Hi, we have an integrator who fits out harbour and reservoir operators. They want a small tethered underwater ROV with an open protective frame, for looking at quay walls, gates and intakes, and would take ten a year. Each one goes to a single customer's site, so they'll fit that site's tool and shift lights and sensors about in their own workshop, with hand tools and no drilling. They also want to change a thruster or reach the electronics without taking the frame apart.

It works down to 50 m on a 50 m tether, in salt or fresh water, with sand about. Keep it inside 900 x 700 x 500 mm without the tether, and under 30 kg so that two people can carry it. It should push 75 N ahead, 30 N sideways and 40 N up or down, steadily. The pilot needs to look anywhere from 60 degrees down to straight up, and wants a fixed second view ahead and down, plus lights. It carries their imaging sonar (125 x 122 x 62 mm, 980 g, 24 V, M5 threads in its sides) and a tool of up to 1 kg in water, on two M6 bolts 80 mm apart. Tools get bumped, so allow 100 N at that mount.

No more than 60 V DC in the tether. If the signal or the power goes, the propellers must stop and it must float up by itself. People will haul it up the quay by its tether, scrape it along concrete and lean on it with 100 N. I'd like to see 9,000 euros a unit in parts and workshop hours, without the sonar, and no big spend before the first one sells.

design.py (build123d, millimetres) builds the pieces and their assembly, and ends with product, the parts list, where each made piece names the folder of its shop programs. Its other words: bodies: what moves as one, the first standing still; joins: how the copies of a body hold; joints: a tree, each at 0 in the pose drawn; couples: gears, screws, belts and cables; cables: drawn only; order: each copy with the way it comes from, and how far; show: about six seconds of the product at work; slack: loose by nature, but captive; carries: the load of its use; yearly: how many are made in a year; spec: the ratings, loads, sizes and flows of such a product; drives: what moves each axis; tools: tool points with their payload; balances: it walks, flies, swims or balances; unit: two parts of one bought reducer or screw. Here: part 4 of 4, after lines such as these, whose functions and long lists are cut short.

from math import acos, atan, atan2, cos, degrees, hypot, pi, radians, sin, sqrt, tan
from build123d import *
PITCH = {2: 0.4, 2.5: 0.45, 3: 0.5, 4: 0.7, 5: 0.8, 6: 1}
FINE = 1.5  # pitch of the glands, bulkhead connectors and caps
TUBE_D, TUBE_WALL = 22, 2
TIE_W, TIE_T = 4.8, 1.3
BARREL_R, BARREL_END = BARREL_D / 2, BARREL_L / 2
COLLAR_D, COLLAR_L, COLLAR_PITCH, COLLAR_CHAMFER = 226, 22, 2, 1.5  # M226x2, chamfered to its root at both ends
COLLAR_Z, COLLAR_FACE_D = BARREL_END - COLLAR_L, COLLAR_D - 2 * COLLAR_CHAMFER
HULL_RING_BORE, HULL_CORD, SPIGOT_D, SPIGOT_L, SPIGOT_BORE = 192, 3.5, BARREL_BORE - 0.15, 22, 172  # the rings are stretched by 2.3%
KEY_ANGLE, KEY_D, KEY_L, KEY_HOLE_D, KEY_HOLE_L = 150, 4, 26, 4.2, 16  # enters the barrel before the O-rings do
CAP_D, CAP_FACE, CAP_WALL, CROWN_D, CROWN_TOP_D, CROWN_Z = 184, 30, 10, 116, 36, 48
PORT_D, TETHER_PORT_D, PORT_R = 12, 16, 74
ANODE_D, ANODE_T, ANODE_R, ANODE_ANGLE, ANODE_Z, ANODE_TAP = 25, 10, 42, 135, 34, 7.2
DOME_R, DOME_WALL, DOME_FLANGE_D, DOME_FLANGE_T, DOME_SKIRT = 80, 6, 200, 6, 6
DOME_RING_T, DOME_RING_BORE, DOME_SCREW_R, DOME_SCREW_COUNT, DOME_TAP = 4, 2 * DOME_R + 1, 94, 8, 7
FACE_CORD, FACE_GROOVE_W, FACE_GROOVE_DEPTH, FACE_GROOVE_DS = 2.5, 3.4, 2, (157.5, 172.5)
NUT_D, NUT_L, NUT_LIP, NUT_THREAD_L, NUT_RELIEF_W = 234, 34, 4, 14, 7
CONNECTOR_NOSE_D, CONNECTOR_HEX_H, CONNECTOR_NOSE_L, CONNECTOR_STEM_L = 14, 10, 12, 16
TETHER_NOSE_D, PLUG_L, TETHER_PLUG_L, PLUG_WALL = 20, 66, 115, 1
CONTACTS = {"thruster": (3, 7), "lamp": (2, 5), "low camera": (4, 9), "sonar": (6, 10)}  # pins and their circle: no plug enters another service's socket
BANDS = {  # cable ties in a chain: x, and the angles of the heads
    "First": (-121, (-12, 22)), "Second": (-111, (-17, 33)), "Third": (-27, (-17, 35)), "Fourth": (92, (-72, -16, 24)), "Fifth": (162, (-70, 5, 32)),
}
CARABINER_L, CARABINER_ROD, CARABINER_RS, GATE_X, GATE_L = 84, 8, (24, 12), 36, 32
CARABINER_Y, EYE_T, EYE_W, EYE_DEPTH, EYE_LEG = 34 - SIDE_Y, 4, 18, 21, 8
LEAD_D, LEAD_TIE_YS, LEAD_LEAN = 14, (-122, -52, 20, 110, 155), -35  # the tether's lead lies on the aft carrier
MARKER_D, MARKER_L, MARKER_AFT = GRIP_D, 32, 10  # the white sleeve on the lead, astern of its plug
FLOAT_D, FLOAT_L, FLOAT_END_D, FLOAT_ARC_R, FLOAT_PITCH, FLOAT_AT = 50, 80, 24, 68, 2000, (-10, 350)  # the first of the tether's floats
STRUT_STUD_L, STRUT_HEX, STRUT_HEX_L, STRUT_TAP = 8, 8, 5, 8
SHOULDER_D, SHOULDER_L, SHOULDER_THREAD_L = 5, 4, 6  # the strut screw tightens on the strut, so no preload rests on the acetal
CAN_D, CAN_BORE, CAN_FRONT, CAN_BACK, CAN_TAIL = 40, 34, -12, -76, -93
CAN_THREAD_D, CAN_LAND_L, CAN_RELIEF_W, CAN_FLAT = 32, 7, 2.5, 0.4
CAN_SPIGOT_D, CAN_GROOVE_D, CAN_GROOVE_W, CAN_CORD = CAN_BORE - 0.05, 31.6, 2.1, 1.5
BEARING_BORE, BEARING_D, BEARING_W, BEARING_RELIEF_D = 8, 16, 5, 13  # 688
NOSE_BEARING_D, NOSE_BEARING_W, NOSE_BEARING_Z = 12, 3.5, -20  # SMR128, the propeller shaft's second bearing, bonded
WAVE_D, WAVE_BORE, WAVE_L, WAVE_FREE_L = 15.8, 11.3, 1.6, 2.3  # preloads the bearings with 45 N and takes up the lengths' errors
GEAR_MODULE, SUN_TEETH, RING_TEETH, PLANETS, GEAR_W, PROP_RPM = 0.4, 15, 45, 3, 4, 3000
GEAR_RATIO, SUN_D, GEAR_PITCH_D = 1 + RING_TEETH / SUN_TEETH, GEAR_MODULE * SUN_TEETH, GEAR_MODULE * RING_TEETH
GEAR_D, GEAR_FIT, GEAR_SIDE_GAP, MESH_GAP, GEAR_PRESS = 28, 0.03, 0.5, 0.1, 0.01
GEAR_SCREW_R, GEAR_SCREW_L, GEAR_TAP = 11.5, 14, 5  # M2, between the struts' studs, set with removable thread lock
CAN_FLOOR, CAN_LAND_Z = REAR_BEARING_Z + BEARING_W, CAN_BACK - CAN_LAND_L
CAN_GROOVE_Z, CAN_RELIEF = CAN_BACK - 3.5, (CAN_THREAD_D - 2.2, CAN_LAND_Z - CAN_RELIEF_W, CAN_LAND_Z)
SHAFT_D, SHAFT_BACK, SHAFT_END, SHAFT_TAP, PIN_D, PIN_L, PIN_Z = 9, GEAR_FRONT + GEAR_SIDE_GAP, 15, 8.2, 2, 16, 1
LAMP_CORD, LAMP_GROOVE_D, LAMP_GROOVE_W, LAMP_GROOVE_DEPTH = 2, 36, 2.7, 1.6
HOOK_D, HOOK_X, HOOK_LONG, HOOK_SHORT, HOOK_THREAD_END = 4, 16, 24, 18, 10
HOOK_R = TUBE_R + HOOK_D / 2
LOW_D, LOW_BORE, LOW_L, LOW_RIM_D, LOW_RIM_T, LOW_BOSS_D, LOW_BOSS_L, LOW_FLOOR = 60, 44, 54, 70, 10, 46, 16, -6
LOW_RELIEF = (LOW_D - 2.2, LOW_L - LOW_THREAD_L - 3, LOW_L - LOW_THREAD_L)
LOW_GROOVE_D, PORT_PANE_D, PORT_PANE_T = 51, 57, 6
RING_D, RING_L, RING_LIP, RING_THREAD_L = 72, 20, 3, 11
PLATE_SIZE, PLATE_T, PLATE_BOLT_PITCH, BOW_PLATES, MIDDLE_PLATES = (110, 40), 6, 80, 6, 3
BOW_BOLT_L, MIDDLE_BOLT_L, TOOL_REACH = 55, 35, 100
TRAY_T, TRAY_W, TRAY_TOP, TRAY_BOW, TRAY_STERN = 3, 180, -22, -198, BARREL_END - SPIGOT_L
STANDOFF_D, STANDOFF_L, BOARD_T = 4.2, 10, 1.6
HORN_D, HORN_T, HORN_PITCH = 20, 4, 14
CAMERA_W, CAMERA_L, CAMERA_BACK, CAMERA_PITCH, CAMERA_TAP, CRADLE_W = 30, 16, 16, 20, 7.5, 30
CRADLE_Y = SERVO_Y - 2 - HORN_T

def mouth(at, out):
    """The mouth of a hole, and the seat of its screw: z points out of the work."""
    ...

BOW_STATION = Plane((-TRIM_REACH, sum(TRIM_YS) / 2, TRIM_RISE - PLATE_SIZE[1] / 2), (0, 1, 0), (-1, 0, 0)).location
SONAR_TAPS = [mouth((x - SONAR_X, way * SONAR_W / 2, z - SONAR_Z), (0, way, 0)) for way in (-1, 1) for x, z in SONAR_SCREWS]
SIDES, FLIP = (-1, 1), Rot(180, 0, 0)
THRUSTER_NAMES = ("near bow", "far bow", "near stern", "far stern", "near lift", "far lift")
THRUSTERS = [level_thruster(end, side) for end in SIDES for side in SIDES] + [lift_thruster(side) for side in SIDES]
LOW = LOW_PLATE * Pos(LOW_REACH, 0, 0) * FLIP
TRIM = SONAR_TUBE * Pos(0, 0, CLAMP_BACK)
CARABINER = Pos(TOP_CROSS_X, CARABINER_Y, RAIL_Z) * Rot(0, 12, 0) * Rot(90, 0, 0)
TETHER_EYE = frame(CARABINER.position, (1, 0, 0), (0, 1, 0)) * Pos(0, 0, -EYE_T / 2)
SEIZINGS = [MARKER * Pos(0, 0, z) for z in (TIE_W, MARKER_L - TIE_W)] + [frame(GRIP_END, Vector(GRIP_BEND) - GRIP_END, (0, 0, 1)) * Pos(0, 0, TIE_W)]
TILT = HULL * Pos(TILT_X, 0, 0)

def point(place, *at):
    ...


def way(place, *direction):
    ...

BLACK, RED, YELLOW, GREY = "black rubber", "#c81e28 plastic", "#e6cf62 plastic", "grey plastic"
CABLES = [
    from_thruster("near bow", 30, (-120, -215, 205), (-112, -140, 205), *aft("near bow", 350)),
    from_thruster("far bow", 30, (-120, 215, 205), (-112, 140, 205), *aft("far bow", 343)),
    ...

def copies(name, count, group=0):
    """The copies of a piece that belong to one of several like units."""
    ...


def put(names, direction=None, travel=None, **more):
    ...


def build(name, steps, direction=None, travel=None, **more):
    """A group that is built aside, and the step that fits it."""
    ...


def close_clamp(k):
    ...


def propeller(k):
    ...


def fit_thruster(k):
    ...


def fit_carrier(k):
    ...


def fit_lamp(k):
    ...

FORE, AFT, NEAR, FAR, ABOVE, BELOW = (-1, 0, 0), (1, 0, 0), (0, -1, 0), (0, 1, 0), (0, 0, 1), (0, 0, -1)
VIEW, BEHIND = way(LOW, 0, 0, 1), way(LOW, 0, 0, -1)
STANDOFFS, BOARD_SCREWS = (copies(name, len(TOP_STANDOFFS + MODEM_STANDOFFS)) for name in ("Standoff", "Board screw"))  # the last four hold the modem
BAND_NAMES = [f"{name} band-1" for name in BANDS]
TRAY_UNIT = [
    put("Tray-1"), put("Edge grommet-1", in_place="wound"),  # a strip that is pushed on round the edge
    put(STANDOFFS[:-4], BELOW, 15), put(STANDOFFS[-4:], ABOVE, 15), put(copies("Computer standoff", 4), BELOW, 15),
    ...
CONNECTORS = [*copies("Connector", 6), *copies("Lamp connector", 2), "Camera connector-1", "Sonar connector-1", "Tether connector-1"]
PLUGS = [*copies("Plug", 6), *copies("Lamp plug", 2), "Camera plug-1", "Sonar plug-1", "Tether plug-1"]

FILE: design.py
# Connectors, sensor, struts and wetted screws go into the aluminium with barrier paste or thread lock; the anode lies on bare metal.
STERN_UNIT = [
    put("Stern cap-1"), put("Barrel O-ring-2", FORE, 25), put("Barrel O-ring-1", FORE, 25), put("Key pin-1", AFT, 30),
    put([*CONNECTORS, "Blanking plug-1", "Depth sensor-1", "Anode-1"], AFT, 25), put("Anode screw-1", AFT, 25),
    put("Converter-1", FORE, 50), put(copies("Converter screw", 4), FORE, 50),
    *build("tray", TRAY_UNIT, FORE, 30), put(copies("Tray screw", 4), FORE, 15), put("Bulkhead-1", FORE, 100), put(copies("Bulkhead screw", 2), FORE, 20),
]
DOME_UNIT = [
    put("Dome seat-1"), put("Barrel O-ring-4", AFT, 25), put("Barrel O-ring-3", AFT, 25), put(["Inner dome O-ring-1", "Outer dome O-ring-1"], FORE, 10),
    put("Dome-1", FORE, 20), put("Dome ring-1", FORE, 95), put(copies("Dome screw", DOME_SCREW_COUNT), FORE, 25),
]
# With the vent open, each greased ring nut draws its end home by a pin spanner; a vacuum at the vent then proves the seals.
# For service the stern unit is jacked free and drawn out astern, while the barrel stays in its straps.
HOUSING = [
    put("Barrel-1"), *build("stern unit", STERN_UNIT, AFT, 530), put("Thrust ring-1", AFT, 60), put("Ring nut-1", AFT, 70),
    *build("dome unit", DOME_UNIT, FORE, 80), put("Ring nut-2", FORE, 130), put("Vent plug-1", AFT, 20),
]
LOW_UNIT = [
    put("Camera can-1"), put("Low camera-1", VIEW, 50), put("Port O-ring-1", VIEW, 10), put("Camera port-1", VIEW, 10), put("Camera bezel-1", VIEW, 25),
    put("Gland-7", BEHIND, 15),
    put("Camera plate-1", BEHIND, 45), put(copies("Can screw", 4), BEHIND, 15), put(copies("Clamp foot", 2), VIEW, 15), put(copies("Foot screw", 4), BEHIND, 15),
]
TRIM_PLATES = copies("Trim plate", BOW_PLATES + MIDDLE_PLATES)
SONAR_UNIT = [
    put("Trim arm-1"), put(copies("Clamp foot", 5)[2:], BELOW, 15), put(copies("Spine screw", 2), ABOVE, 20),
    put("Sonar bracket-1", ABOVE, 50), put(copies("Trim screw", 4), ABOVE, 20),
    *[put(name, FORE, 15) for name in TRIM_PLATES[:BOW_PLATES]], put(copies("Trim bolt", 2), FORE, 60),
    put(copies("Trim washer", 2), AFT, 20), put(copies("Trim nut", 2), AFT, 20),
    *[put(name, ABOVE, 15) for name in TRIM_PLATES[BOW_PLATES:]], put(copies("Middle trim bolt", 2), ABOVE, 40),
    put(copies("Trim washer", 2, 1), BELOW, 20), put(copies("Trim nut", 2, 1), BELOW, 20),
    put("Sonar-1", ABOVE, 70), put(copies("Sonar screw", 2), NEAR, 15), put(copies("Sonar screw", 2, 1), FAR, 15),
]
ORDER = [
    put("Side loop-1"), put(copies("Cross tube", 3), FAR, 20), *build("top cross tube", [put("Cross tube-4"), put("Tether eye-1", BELOW, 20)], FAR, 20),
    put("Side loop-2", FAR, 20), put(copies("Guard", 2), NEAR, 30), put(copies("Guard", 2, 1), FAR, 30),
    put(copies("Skid pad", 4), BELOW, 25), put(copies("Pad screw", 8), BELOW, 30),
    *[put(f"Ballast bar-{k + 1}", path=[[0, 0, 10], [0, -40 * side, 0], [-290, 0, 0]]) for k, side in enumerate(SIDES)],
    put([name for tie in ("Fore", "Middle", "Aft") for name in copies(f"{tie} ballast tie", 2)], in_place="tied"),
    *fit_carrier(0), *fit_carrier(1), *fit_thruster(4), *fit_thruster(5),
    *build("housing", HOUSING, path=[[0, 0, -60], [-680, 0, 0]]),
    put(copies("Strap", 2), in_place="threaded"), put(copies("Buckle", 2), NEAR, 20),  # each buckle comes sewn to its strap
    *build("sonar", SONAR_UNIT, path=[[0, 0, 14], [-440, 0, 0]]), *close_clamp(18), *close_clamp(19), *close_clamp(20),
    *build("low camera", LOW_UNIT, path=[way(LOW, 0, 0, -16), [0, 0, 30], [-220, 0, 0]]), *close_clamp(16), *close_clamp(17),
    *fit_lamp(0), *fit_lamp(1), *[step for k in range(4) for step in fit_thruster(k)],
    put(PLUGS, AFT, 30), put("Carabiner-1", path=[way(CARABINER, -GATE_X, 0, 0), way(CARABINER, 0, 60, 0)]),
    put("Gate-1", way(CARABINER, 0, -1, 0), 15),  # the gate springs shut on its own pin
    put([*copies("Lead tie", len(LEAD_TIE_YS)), "Tether tie-1", "Rail tie-1", "Loom tie-1", *BAND_NAMES], in_place="tied"),
    put("Lead marker-1", AFT, MARKER_L), put(copies("Seizing tie", len(SEIZINGS)), in_place="tied"), put("Tether float-1", FAR, 60),
]


# ================================================================ parts list
def made(material, finish, **more):
    return {"material": material, "finish": finish, **more}


def bought(name, finish=None, material=None, grams=None, **more):
    return {key: value for key, value in dict(bought=name, finish=finish, material=material, grams=grams, **more).items() if value}


def thread(male, d, pitch, z0, z1, at=Pos()):
    return {"male": male, "d": d, "pitch": pitch, "from": list(point(at, 0, 0, z0)), "to": list(point(at, 0, 0, z1))}


def stainless(name):
    return bought(name, "stainless steel", "stainless steel 316")


def o_ring(bore_d, cord):
    return bought(f"ORING {bore_d:g}x{cord:g}", BLACK, "rubber FKM")


def tie(length, count=1):
    return bought(f"cable tie {TIE_W} x {length}" + f", made up of {count} shorter ones" * (count > 1), "black plastic", "PA6", flexible=True)


def connector_of(service, rating):
    nose = thread(True, CONNECTOR_NOSE_D, 1, CONNECTOR_HEX_H + CONNECTOR_NOSE_L, CONNECTOR_HEX_H + 2)
    name = f"bulkhead connector M12, {CONTACTS[service][0]} pins {rating}, sealed"
    return bought(name, "brass", "brass C360", 38, threads=[thread(True, PORT_D, FINE, 0, -CONNECTOR_STEM_L), nose])


def plug_of(service, rating):
    name = f"moulded cable plug, {CONTACTS[service][0]} pins {rating}, with locking sleeve"
    return bought(name, BLACK, "PA6", 22, threads=[thread(False, CONNECTOR_NOSE_D, 1, 0, CONNECTOR_NOSE_L - 2)])


ALLOY, TUBE, SHEET, STEEL, ACETAL = "aluminium 6061-T6", "aluminium 6063-T6", "aluminium 5052-H32", "stainless steel 316", "acetal (POM)"
PAINT, GREY_ANODISED, DARK_ANODISED, BLACK_ANODISED = "#e8d426 paint", "#8d928f anodised aluminium", "#4c4f52 anodised aluminium", "#1d1e1f anodised aluminium"
MOTOR = f"frameless brushless motor 34 x 32, 24 V 120 W at {GEAR_RATIO * PROP_RPM:g} rpm"
GEARBOX = f"planetary gearbox set {GEAR_D}, {GEAR_RATIO:g}:1, module {GEAR_MODULE}, hardened steel, 0.6 N m"
NOSE_BEARING = f"stainless ball bearing SMR128ZZ, {BEARING_BORE} x {NOSE_BEARING_D} x {NOSE_BEARING_W}"
SERVO, STRAP = "digital servo 5 V 1.0 N m, 180 degrees, metal gears, with horn", "lashing strap 20 x 1000 with cam buckle"
MADE = {
    "Side loop": made(TUBE, PAINT), "Guard": made(TUBE, PAINT), "Cross tube": made(TUBE, PAINT), "Carrier tube": made(TUBE, PAINT),
    "Tether eye": made(SHEET, PAINT), "Carrier block": made(ALLOY, PAINT), "Strap lug": made(SHEET, PAINT), "Saddle": made("PA12", "#3c3a38 plastic"),
    "Skid pad": made("HDPE", "white plastic"), "Ballast bar": made("mild steel S235", "#62666e paint"),
    "Clamp cap": made(ALLOY, DARK_ANODISED), "Clamp foot": made(ALLOY, "aluminium"), "Right arm": made(ALLOY, DARK_ANODISED), "Left arm": made(ALLOY, DARK_ANODISED),
    "Barrel": made(ALLOY, PAINT, threads=[thread(True, COLLAR_D, COLLAR_PITCH, end * BARREL_END, end * COLLAR_Z) for end in SIDES]),
    "Ring nut": made(ALLOY, GREY_ANODISED, threads=[thread(False, COLLAR_D, COLLAR_PITCH, 0, NUT_THREAD_L)]), "Thrust ring": made(ACETAL, "#8d928f plastic"),
    "Stern cap": made(ALLOY, DARK_ANODISED), "Dome seat": made(ALLOY, GREY_ANODISED),
    "Duct": made(ACETAL, "#e9ebe8 plastic"), "Motor can": made(ALLOY, "aluminium", threads=[thread(True, CAN_THREAD_D, FINE, CAN_TAIL, CAN_RELIEF[1])]),
    "Cable cap": made(ACETAL, "black plastic", threads=[thread(False, CAN_THREAD_D, FINE, CAN_LAND_Z - 0.5, CAN_TAIL)]), "Nose cap": made(ALLOY, BLACK_ANODISED),
    "Shaft": made(STEEL, "chrome"), "Strut": made(STEEL, "stainless steel", threads=[thread(True, 4, PITCH[4], -STRUT_STUD_L, -2 * PITCH[4])]),
    "Right propeller": made("PA12", "#57554a plastic"), "Left propeller": made("PA12", "#57554a plastic"), "Cone": made(ACETAL, "black plastic"),
    "Lamp body": made(ALLOY, "#9a9da3 anodised aluminium"), "Lamp bezel": made(ALLOY, BLACK_ANODISED), "Lamp window": made("acrylic", "clear"),
    "Lamp bracket": made(SHEET, DARK_ANODISED),
    "Hook bolt": made(
        STEEL, "blackened steel",
        threads=[thread(True, 4, PITCH[4], z, HOOK_THREAD_END, Pos(0, y, 0)) for y, z in ((HOOK_R, HOOK_LONG), (-HOOK_R, HOOK_SHORT))],
    ),
    "Camera plate": made(SHEET, BLACK_ANODISED), "Camera can": made(ALLOY, "#2b2d28 anodised aluminium", threads=[thread(True, LOW_D, FINE, LOW_L, LOW_RELIEF[2])]),
    "Camera bezel": made(ALLOY, "#2b2d28 anodised aluminium", threads=[thread(False, LOW_D, FINE, 0, RING_THREAD_L)]), "Camera port": made("acrylic", "clear"),
    "Sonar bracket": made(SHEET, BLACK_ANODISED), "Trim arm": made("mild steel S235", "black paint"), "Trim plate": made("mild steel S235", "black paint"),
    "Tray": made(SHEET, BLACK_ANODISED), "Bulkhead": made(ACETAL, "white plastic"),
    "Servo bracket": made(SHEET, "aluminium"), "Camera cradle": made(SHEET, "aluminium"), "Power board": made("FR4", "green plastic"),
    "Control board": made("FR4", "green plastic"), "Dome ring": made(SHEET, GREY_ANODISED),
    "Rotor shaft": made("steel C45", "blackened steel"), "Bearing retainer": made(ALLOY, "aluminium"), "End shield": made(ALLOY, "aluminium"),
}
BOUGHT = {
    **{name: stainless(size) for name, size in {
        "Clamp bolt": "ISO4762 M4x16", "Arm bolt": "ISO4762 M4x25", "Propeller screw": "ISO4762 M4x40", "Saddle bolt": "ISO4762 M6x40",
        "Bezel screw": "ISO4762 M3x14", "Computer screw": "ISO7045 M2.5x6", "Pad screw": "TAPPING 4.2x16", "Drive pin": f"ISO2338 {PIN_D}x{PIN_L}",
        "Arm screw": "ISO7380 M4x12", "Lamp screw": "ISO7380 M4x10", "Foot screw": "ISO7380 M4x10", "Tray screw": "ISO7380 M4x10", "Bulkhead screw": "ISO7380 M4x10",
        "Can screw": "ISO7380 M4x8", "Sonar screw": "ISO7380 M5x12", "Converter screw": "ISO7380 M3x8", "Board screw": "ISO7380 M3x6",
        "Driver screw": "ISO7380 M3x6", "Bracket screw": "ISO7380 M3x6", "Servo screw": "ISO7380 M3x6", "Horn screw": "ISO7380 M3x6",
        "Camera screw": "ISO7380 M3x8", "Saddle nut": "ISO7040 M6",
        "Trim screw": "ISO7380 M4x16", "Spine screw": "ISO10642 M4x12", "Trim bolt": f"ISO4017 M6x{BOW_BOLT_L}", "Middle trim bolt": f"ISO4017 M6x{MIDDLE_BOLT_L}",
        "Trim washer": "ISO7089 M6", "Trim nut": "ISO7040 M6",
        "Key pin": f"ISO2338 {KEY_D}x{KEY_L}", "Anode screw": "ISO7380 M5x16", "Dome screw": "ISO7380 M3x16", "Logic converter screw": "ISO7380 M3x6",
        "Gear screw": f"ISO4762 M2x{GEAR_SCREW_L}",
    }.items()},
    "Strut screw": bought(
        f"shoulder screw {SHOULDER_D} x {SHOULDER_L}, M4", "stainless steel", STEEL,
        threads=[thread(True, 4, PITCH[4], -SHOULDER_L, -SHOULDER_L - SHOULDER_THREAD_L)],
    ),
    "Saddle washer": bought("large washer 6.4 x 18 x 1.6 to ISO 7093", "blackened steel", STEEL),
    "Anode": bought(f"zinc anode {ANODE_D} x {ANODE_T}", "zinc", "zinc"),
    "Hook nut": bought("ISO10511 M4", "blackened steel", STEEL), "Anchor nut": bought("ISO4032 M4", "blackened steel", STEEL),
    "Standoff": bought(f"STANDOFF M3x{STANDOFF_L}"), "Computer standoff": bought(f"STANDOFF M2.5x{STANDOFF_L}"),
    "Bearing inner ring": bought("BEARING 688"), "Bearing outer ring": bought("BEARING 688"),
    **{f"Nose bearing {ring} ring": bought(NOSE_BEARING, "stainless steel", "stainless steel 440C") for ring in ("inner", "outer")},
    **{name: bought(GEARBOX, "steel", "case-hardening steel 16MnCr5") for name in ("Sun gear", "Planet carrier", "Ring gear")},
    "Gland": bought("GLAND M12", "black plastic"),  # the 10 bar kind, with an O-ring under its hexagon that isn't drawn
    "Barrel O-ring": o_ring(HULL_RING_BORE, HULL_CORD), "Can O-ring": o_ring(CAN_BORE - 2 * CAN_CORD, CAN_CORD),
    "Inner dome O-ring": o_ring(FACE_GROOVE_DS[0] - FACE_CORD, FACE_CORD), "Outer dome O-ring": o_ring(FACE_GROOVE_DS[1] - FACE_CORD, FACE_CORD),
    "Lamp O-ring": o_ring(LAMP_GROOVE_D - LAMP_CORD, LAMP_CORD), "Port O-ring": o_ring(LOW_GROOVE_D - LAMP_CORD, LAMP_CORD),
    "Shaft seal": bought("rotary shaft seal 8 x 22 x 6, 10 bar", BLACK, "rubber FKM", 4),
    "Inner seal": bought("rotary shaft seal 8 x 14 x 4, 10 bar", BLACK, "rubber FKM", 1), "V-ring": bought("V-ring VA-25", "#3f8f6f rubber", "rubber FKM", 2),
    "Wave spring": bought(
        f"wave spring for a {BEARING_D} bearing, free length {WAVE_FREE_L}, 45 N at {WAVE_L}", "stainless steel", "stainless spring steel 301", 0.3,
    ),
    "Stator": bought(MOTOR, "copper", "electrical steel M270-35A", 120), "Rotor": bought(MOTOR, "nickel", "electrical steel M270-35A", 36),
    "Edge grommet": bought(f"grommet strip for {TRAY_T} mm sheet", BLACK, "rubber EPDM"),
    "Dome": bought(f"acrylic dome port {2 * DOME_R}, with a drilled flange", "clear", "acrylic"),
    "Connector": connector_of("thruster", "10 A"), "Plug": plug_of("thruster", "10 A"),
    "Lamp connector": connector_of("lamp", "5 A"), "Lamp plug": plug_of("lamp", "5 A"),
    "Camera connector": connector_of("low camera", "5 A"), "Camera plug": plug_of("low camera", "5 A"),
    "Sonar connector": connector_of("sonar", "5 A"), "Sonar plug": plug_of("sonar", "5 A"),
    "Blanking plug": bought("blanking plug M12 with O-ring", DARK_ANODISED, ALLOY, threads=[thread(True, PORT_D, FINE, 0, -CAP_WALL)]),
    "Tether connector": bought(
        "bulkhead connector M16, 2 x 25 A and a data pair, sealed", "brass", "brass C360", 75,
        threads=[thread(True, TETHER_PORT_D, FINE, 0, -CONNECTOR_STEM_L), thread(True, TETHER_NOSE_D, 1, CONNECTOR_HEX_H + CONNECTOR_NOSE_L, CONNECTOR_HEX_H + 2)],
    ),
    "Tether plug": bought(
        "moulded tether plug, 2 x 25 A and a data pair, with locking sleeve", BLACK, "PA6", 70,
        threads=[thread(False, TETHER_NOSE_D, 1, 0, CONNECTOR_NOSE_L - 2)],
    ),
    "Vent plug": bought("vent plug M12 with O-ring", GREY_ANODISED, ALLOY, 45, threads=[thread(True, PORT_D, FINE, 0, -CAP_WALL)]),
    "Depth sensor": bought(
        "pressure and temperature sensor 30 bar, M12, sealed, 5 V", "stainless steel", STEEL, 24,
        threads=[thread(True, PORT_D, FINE, 0, -CONNECTOR_STEM_L)],
    ),
    "Strap": bought(STRAP, "#d0202c fabric", "fabric", 22), "Buckle": bought(STRAP, "stainless steel", STEEL, 25),
    **{f"{name} band": tie(750, len(heads)) for name, (_, heads) in BANDS.items()},
    "Lead tie": tie(160), "Tether tie": tie(160), "Rail tie": tie(160), "Fore ballast tie": tie(200), "Middle ballast tie": tie(200), "Aft ballast tie": tie(200),
    "Tether float": bought(
        f"clip-on tether float {FLOAT_D} x {FLOAT_L}, hard PVC foam for 100 m, 0.9 N, one every {FLOAT_PITCH / 1000:g} m", YELLOW, "foam", 18,
    ),
    "Lead marker": bought(f"cable marker sleeve {LEAD_D} x {MARKER_L}", "white plastic", "PVC", flexible=True), "Seizing tie": tie(100), "Loom tie": tie(160),
    "Carabiner": stainless("carabiner 8 x 120"), "Gate": stainless("carabiner 8 x 120"),
    "LED": bought("LED module 24 V 10 W with lens and current regulator", "white plastic", ALLOY, 9),
    "Potting": bought("epoxy potting compound", "#6b5426 plastic", "resin"),
    "Low camera": bought("USB camera module 44, 5 V 1 W", "black plastic", "ABS", 30),
    "Sonar": bought(
        "imaging sonar 24 V 15 W, sealed, with its cable", "#17181c paint", ALLOY, 980,
        threads=[thread(False, 5, PITCH[5], 0, -11, at) for at in SONAR_TAPS],
    ),
    "Converter": bought("DC-DC converter 48 V to 24 V 800 W, full brick with leads and fuse", "#2a2c30 paint", ALLOY, 260),
    "Logic converter": bought("DC-DC converter 48 V to 12 V 40 W, cased, with leads and fuse", "#2a2c30 paint", ALLOY, 65),
    "Motor driver": bought("brushless motor driver 24 V 20 A, reversing, sensorless", "#27406e paint", ALLOY, 32),
    "Computer": bought("single-board computer 5 V 6 W", "green plastic", "FR4", 46), "Modem": bought("two-wire Ethernet modem 5 V 2 W", "blue plastic", "FR4", 30),
    "Attitude sensor": bought("inertial, compass and humidity module 5 V", "blue plastic", "FR4", 5),
    "Tilt servo": bought(SERVO, "black plastic", "PA6", 55),
    "Servo horn": bought(
        SERVO, "aluminium", ALLOY, 5, threads=[thread(False, 3, PITCH[3], 0, -HORN_T, mouth((0, CRADLE_Y, side * HORN_PITCH / 2), NEAR)) for side in SIDES],
    ),
    "Pilot camera": bought(
        "camera module 30 x 30 with wide lens, 5 V 1 W", "black plastic", "ABS", 24,
        threads=[thread(False, 3, PITCH[3], 0, -CAMERA_TAP, mouth((CAMERA_BACK, 0, side * CAMERA_PITCH / 2), AFT)) for side in SIDES],
    ),
}

CLAMPED = [f"Side loop-{k % 2 + 1}" for k in range(6) for _ in range(2)] + [f"Side loop-{k % 2 + 1}" for k in range(4)] + ["Cross tube-1"] * 4 + ["Cross tube-2"]
CLAMP_HALVES = [f"{hand} arm-{n}" for n in range(1, 7) for hand in ("Right", "Left")] + copies("Carrier block", 4) + copies("Clamp foot", 5)
JOINS = [
    # TIG welds; each side loop is also butt-welded to itself, which no pair of names can say
    *[[cross, loop, "weld"] for cross in copies("Cross tube", 4) for loop in copies("Side loop", 2)],
    ["Tether eye-1", "Cross tube-4", "weld"],
    *[[guard, f"Side loop-{k + 1}", "weld"] for k in range(2) for guard in copies("Guard", 2, k)],
    *[[name, f"Carrier tube-{k + 1}", "weld"] for k in range(2) for name in copies("Carrier block", 2, k) + copies("Strap lug", 2, k)],
    # split clamps and U-bolts; their screws and those of the thrusters are set with removable thread lock
    *[[half, tube, "clamp"] for k, tube in enumerate(CLAMPED) for half in (CLAMP_HALVES[k], f"Clamp cap-{k + 1}")],
    *[[hook, f"Side loop-{k + 1}", "clamp"] for k in range(2) for hook in copies("Hook bolt", 2, k)],
    # straps that a cam buckle draws to 200 N, and ratchet cable ties, stand as tied
    *[[f"Strap-{k + 1}", name, "tie"] for k in range(2) for name in ("Barrel-1", *copies("Saddle", 2, k))],
    *[[band, "Barrel-1", "tie"] for band in BAND_NAMES],
    *[[name, "Carrier tube-2", "tie"] for name in (*copies("Lead tie", len(LEAD_TIE_YS)), "Tether tie-1")], ["Rail tie-1", "Side loop-2", "tie"],
    ["Loom tie-1", "Tether plug-1", "tie"], *[[name, "Lead marker-1", "tie"] for name in copies("Seizing tie", 2)],
    *[[f"{tie_name} ballast tie-{n}", f"{name}-{n}", "tie"] for tie_name in ("Fore", "Middle", "Aft") for name in ("Ballast bar", "Side loop") for n in (1, 2)],
    # frameless motors and all but the rear bearings are bonded with retaining compound, LEDs with thermal epoxy, the low camera with silicone
    *[[f"{a}-{n}", f"{b}-{n}", "glue"] for n in range(1, 7) for a, b in (("Stator", "Motor can"), ("Rotor", "Rotor shaft"))],
    *[[f"Bearing outer ring-{3 * n - 1}", f"End shield-{n}", "glue"] for n in range(1, 7)],

    *[[ring, f"Nose cap-{n}", "glue"] for n in range(1, 7) for ring in (f"Bearing outer ring-{3 * n}", f"Nose bearing outer ring-{n}")],
    *[[f"{name}-{n}", f"Lamp body-{n}", "glue"] for n in (1, 2) for name in ("LED", "Potting")], ["Low camera-1", "Camera can-1", "glue"],
    # removable thread lock
    *[[f"Propeller screw-{n}", f"Shaft-{n}", "glue"] for n in range(1, 7)],
    # k5 journals and m6 pins, whose few microns of interference aren't drawn; shoulders and the hub's slot keep them too
    *[[name, f"Shaft-{n}", "press"] for n in range(1, 7) for name in (f"Bearing inner ring-{3 * n}", f"Nose bearing inner ring-{n}", f"Drive pin-{n}")],
    *[[name, f"Rotor shaft-{k + 1}", "press"] for k in range(6) for name in copies("Bearing inner ring", 3, k)[:2]],
    ["Key pin-1", "Stern cap-1", "press"], *[[f"{name} seal-{n}", f"Nose cap-{n}", "press"] for name in ("Shaft", "Inner") for n in range(1, 7)],
    # sun and planet carrier are pressed over their flats up to a shoulder
    *[[f"{a}-{n}", f"{b}-{n}", "press"] for n in range(1, 7) for a, b in (("Sun gear", "Rotor shaft"), ("Planet carrier", "Shaft"))],
    # rubber rings that are stretched onto their seats
    *[[f"V-ring-{k + 1}", propeller(k), "press"] for k in range(6)],
    *[[ring, seat, "press"] for k, seat in enumerate(("Stern cap-1", "Dome seat-1")) for ring in copies("Barrel O-ring", 2, k)],
    # self-clinching: the sheet flows into their undercut
    *[[name, "Tray-1", "press"] for name in STANDOFFS + copies("Computer standoff", 4)],
]
PROP_JOINTS, MOTOR_JOINTS = ([f"{name} {part}" for name in THRUSTER_NAMES] for part in ("propeller", "motor"))


def swim(turns, seconds, **more):
    """Turns of each propeller from the start, positive where it pulls the vehicle toward its cone; the far ones are left-handed."""
    return {"move": {joint: 360 * n * (-1) ** k for k, (joint, n) in enumerate(zip(PROP_JOINTS, turns))} | more, "seconds": seconds, "steady": True}


product = {
    "name": "Tethered six-thruster ROV",
    "yearly": 10,
    "pieces": {name: {"folder": name.lower().replace(" ", "_"), **piece} for name, piece in MADE.items()} | BOUGHT,
    "bodies": {
        "frame": ["Side loop-1"],
        **{
            f"{name} rotor": [
                propeller(k), f"Bearing inner ring-{3 * k + 3}",
                *[f"{piece}-{k + 1}" for piece in ("Shaft", "Nose bearing inner ring", "Planet carrier", "Drive pin", "V-ring", "Cone", "Propeller screw")],
            ]
            for k, name in enumerate(THRUSTER_NAMES)
        },
        **{
            motor: [*copies("Bearing inner ring", 3, k)[:2], *[f"{piece}-{k + 1}" for piece in ("Rotor shaft", "Rotor", "Sun gear")]]
            for k, motor in enumerate(MOTOR_JOINTS)
        },
        "carabiner": ["Carabiner-1", "Gate-1"],
        "camera": ["Servo horn-1", "Camera cradle-1", "Pilot camera-1", *copies("Horn screw", 2), *copies("Camera screw", 2)],
    },
    "joins": JOINS,
    "joints": [
        *[
            {"name": joint, "type": "hinge", "on": "frame", "moves": f"{name} rotor", "at": list(at.position), "axis": way(at, 0, 0, 1)}
            for joint, name, at in zip(PROP_JOINTS, THRUSTER_NAMES, THRUSTERS)
        ],
        *[
            {"name": motor, "type": "hinge", "on": "frame", "moves": motor, "at": list(at.position), "axis": way(at, 0, 0, 1)}
            for motor, at in zip(MOTOR_JOINTS, THRUSTERS)
        ],
        {"name": "camera tilt", "type": "hinge", "on": "frame", "moves": "camera", "at": list(TILT.position), "axis": [0, 1, 0], "range": [-90, 90]},
        {"name": "carabiner swing", "type": "hinge", "on": "frame", "moves": "carabiner", "at": list(CARABINER.position), "axis": [0, 1, 0], "slack": True},
    ],
    "couples": [
        {"follows": motor, "drive": joint, "ratio": GEAR_RATIO, "between": [f"Sun gear-{k + 1}", f"Planet carrier-{k + 1}"], "unit": True}
        for k, (motor, joint) in enumerate(zip(MOTOR_JOINTS, PROP_JOINTS))
    ],
    # The thrusters are rated at the propeller, after the gear and the seals.
    "drives": [
        *[
            {"joint": joint, "by": [f"Stator-{k + 1}", f"Rotor-{k + 1}"], "rated": 0.25, "peak": 0.45, "speed": 360 * PROP_RPM // 60, "brake": False}
            for k, joint in enumerate(PROP_JOINTS)
        ],
        {"joint": "camera tilt", "by": ["Tilt servo-1", "Servo horn-1"], "rated": 0.35, "peak": 1.0, "speed": 60, "brake": False},
    ],
    # The payload is a tool of 1 kg in water, bolted on in place of the bow plates; it reaches past the sonar into the pilot camera's view.
    "tools": [{"on": "Trim arm-1", "at": list(point(TRIM * BOW_STATION, 0, 0, TOOL_REACH)), "payload_kg": 1}],
    "balances": True,  # it swims, upright by its own buoyancy
    "cables": CABLES,
    "order": ORDER,
    "show": [
        {"light": True, "seconds": 0.4},
        swim((0, 0, 0, 0, -3, -3), 1.2, **{"camera tilt": -65}),  # dive, looking down past the sonar
        swim((3, 3, -3, -3, -4, -4), 1.4, **{"camera tilt": 0}),  # ahead
        swim((5, 1, -1, -5, -5, -5), 1, **{"camera tilt": 0}),  # sideways
        swim((7, -1, -3, -3, -6, -6), 1, **{"camera tilt": 30}),  # turn on the spot
        swim((7, -1, -3, -3, -3, -3), 1.2, **{"camera tilt": 90}),  # surface, looking up
    ],
    "carries": [{"on": ["Barrel-1"], "newtons": 100}],  # a hand that leans on it
    "spec": {
        "grams": 25000, "volts": 48, "watts": 850, "ip": 68,
        "loads": [
            {"on": "Duct-3", "newtons": 60, "way": way(THRUSTERS[2], 0, 0, -1)},  # peak thrust, with a margin for reversals
            {"on": "Cross tube-4", "newtons": 250, "way": [1, 0, 0], "at": list(CARABINER.position)},  # the vehicle's weight on the tether
            {"on": "Tether eye-1", "newtons": 250, "way": [0, 1, 0], "at": list(point(TETHER_EYE, EYE_W / 2, -TUBE_D, EYE_T / 2))},  # the same, led abeam
            {"on": "Trim arm-1", "newtons": 100, "way": [0, 0, -1], "at": list((TRIM * BOW_STATION).position)},  # the payload under a knock
        ],
    },
}
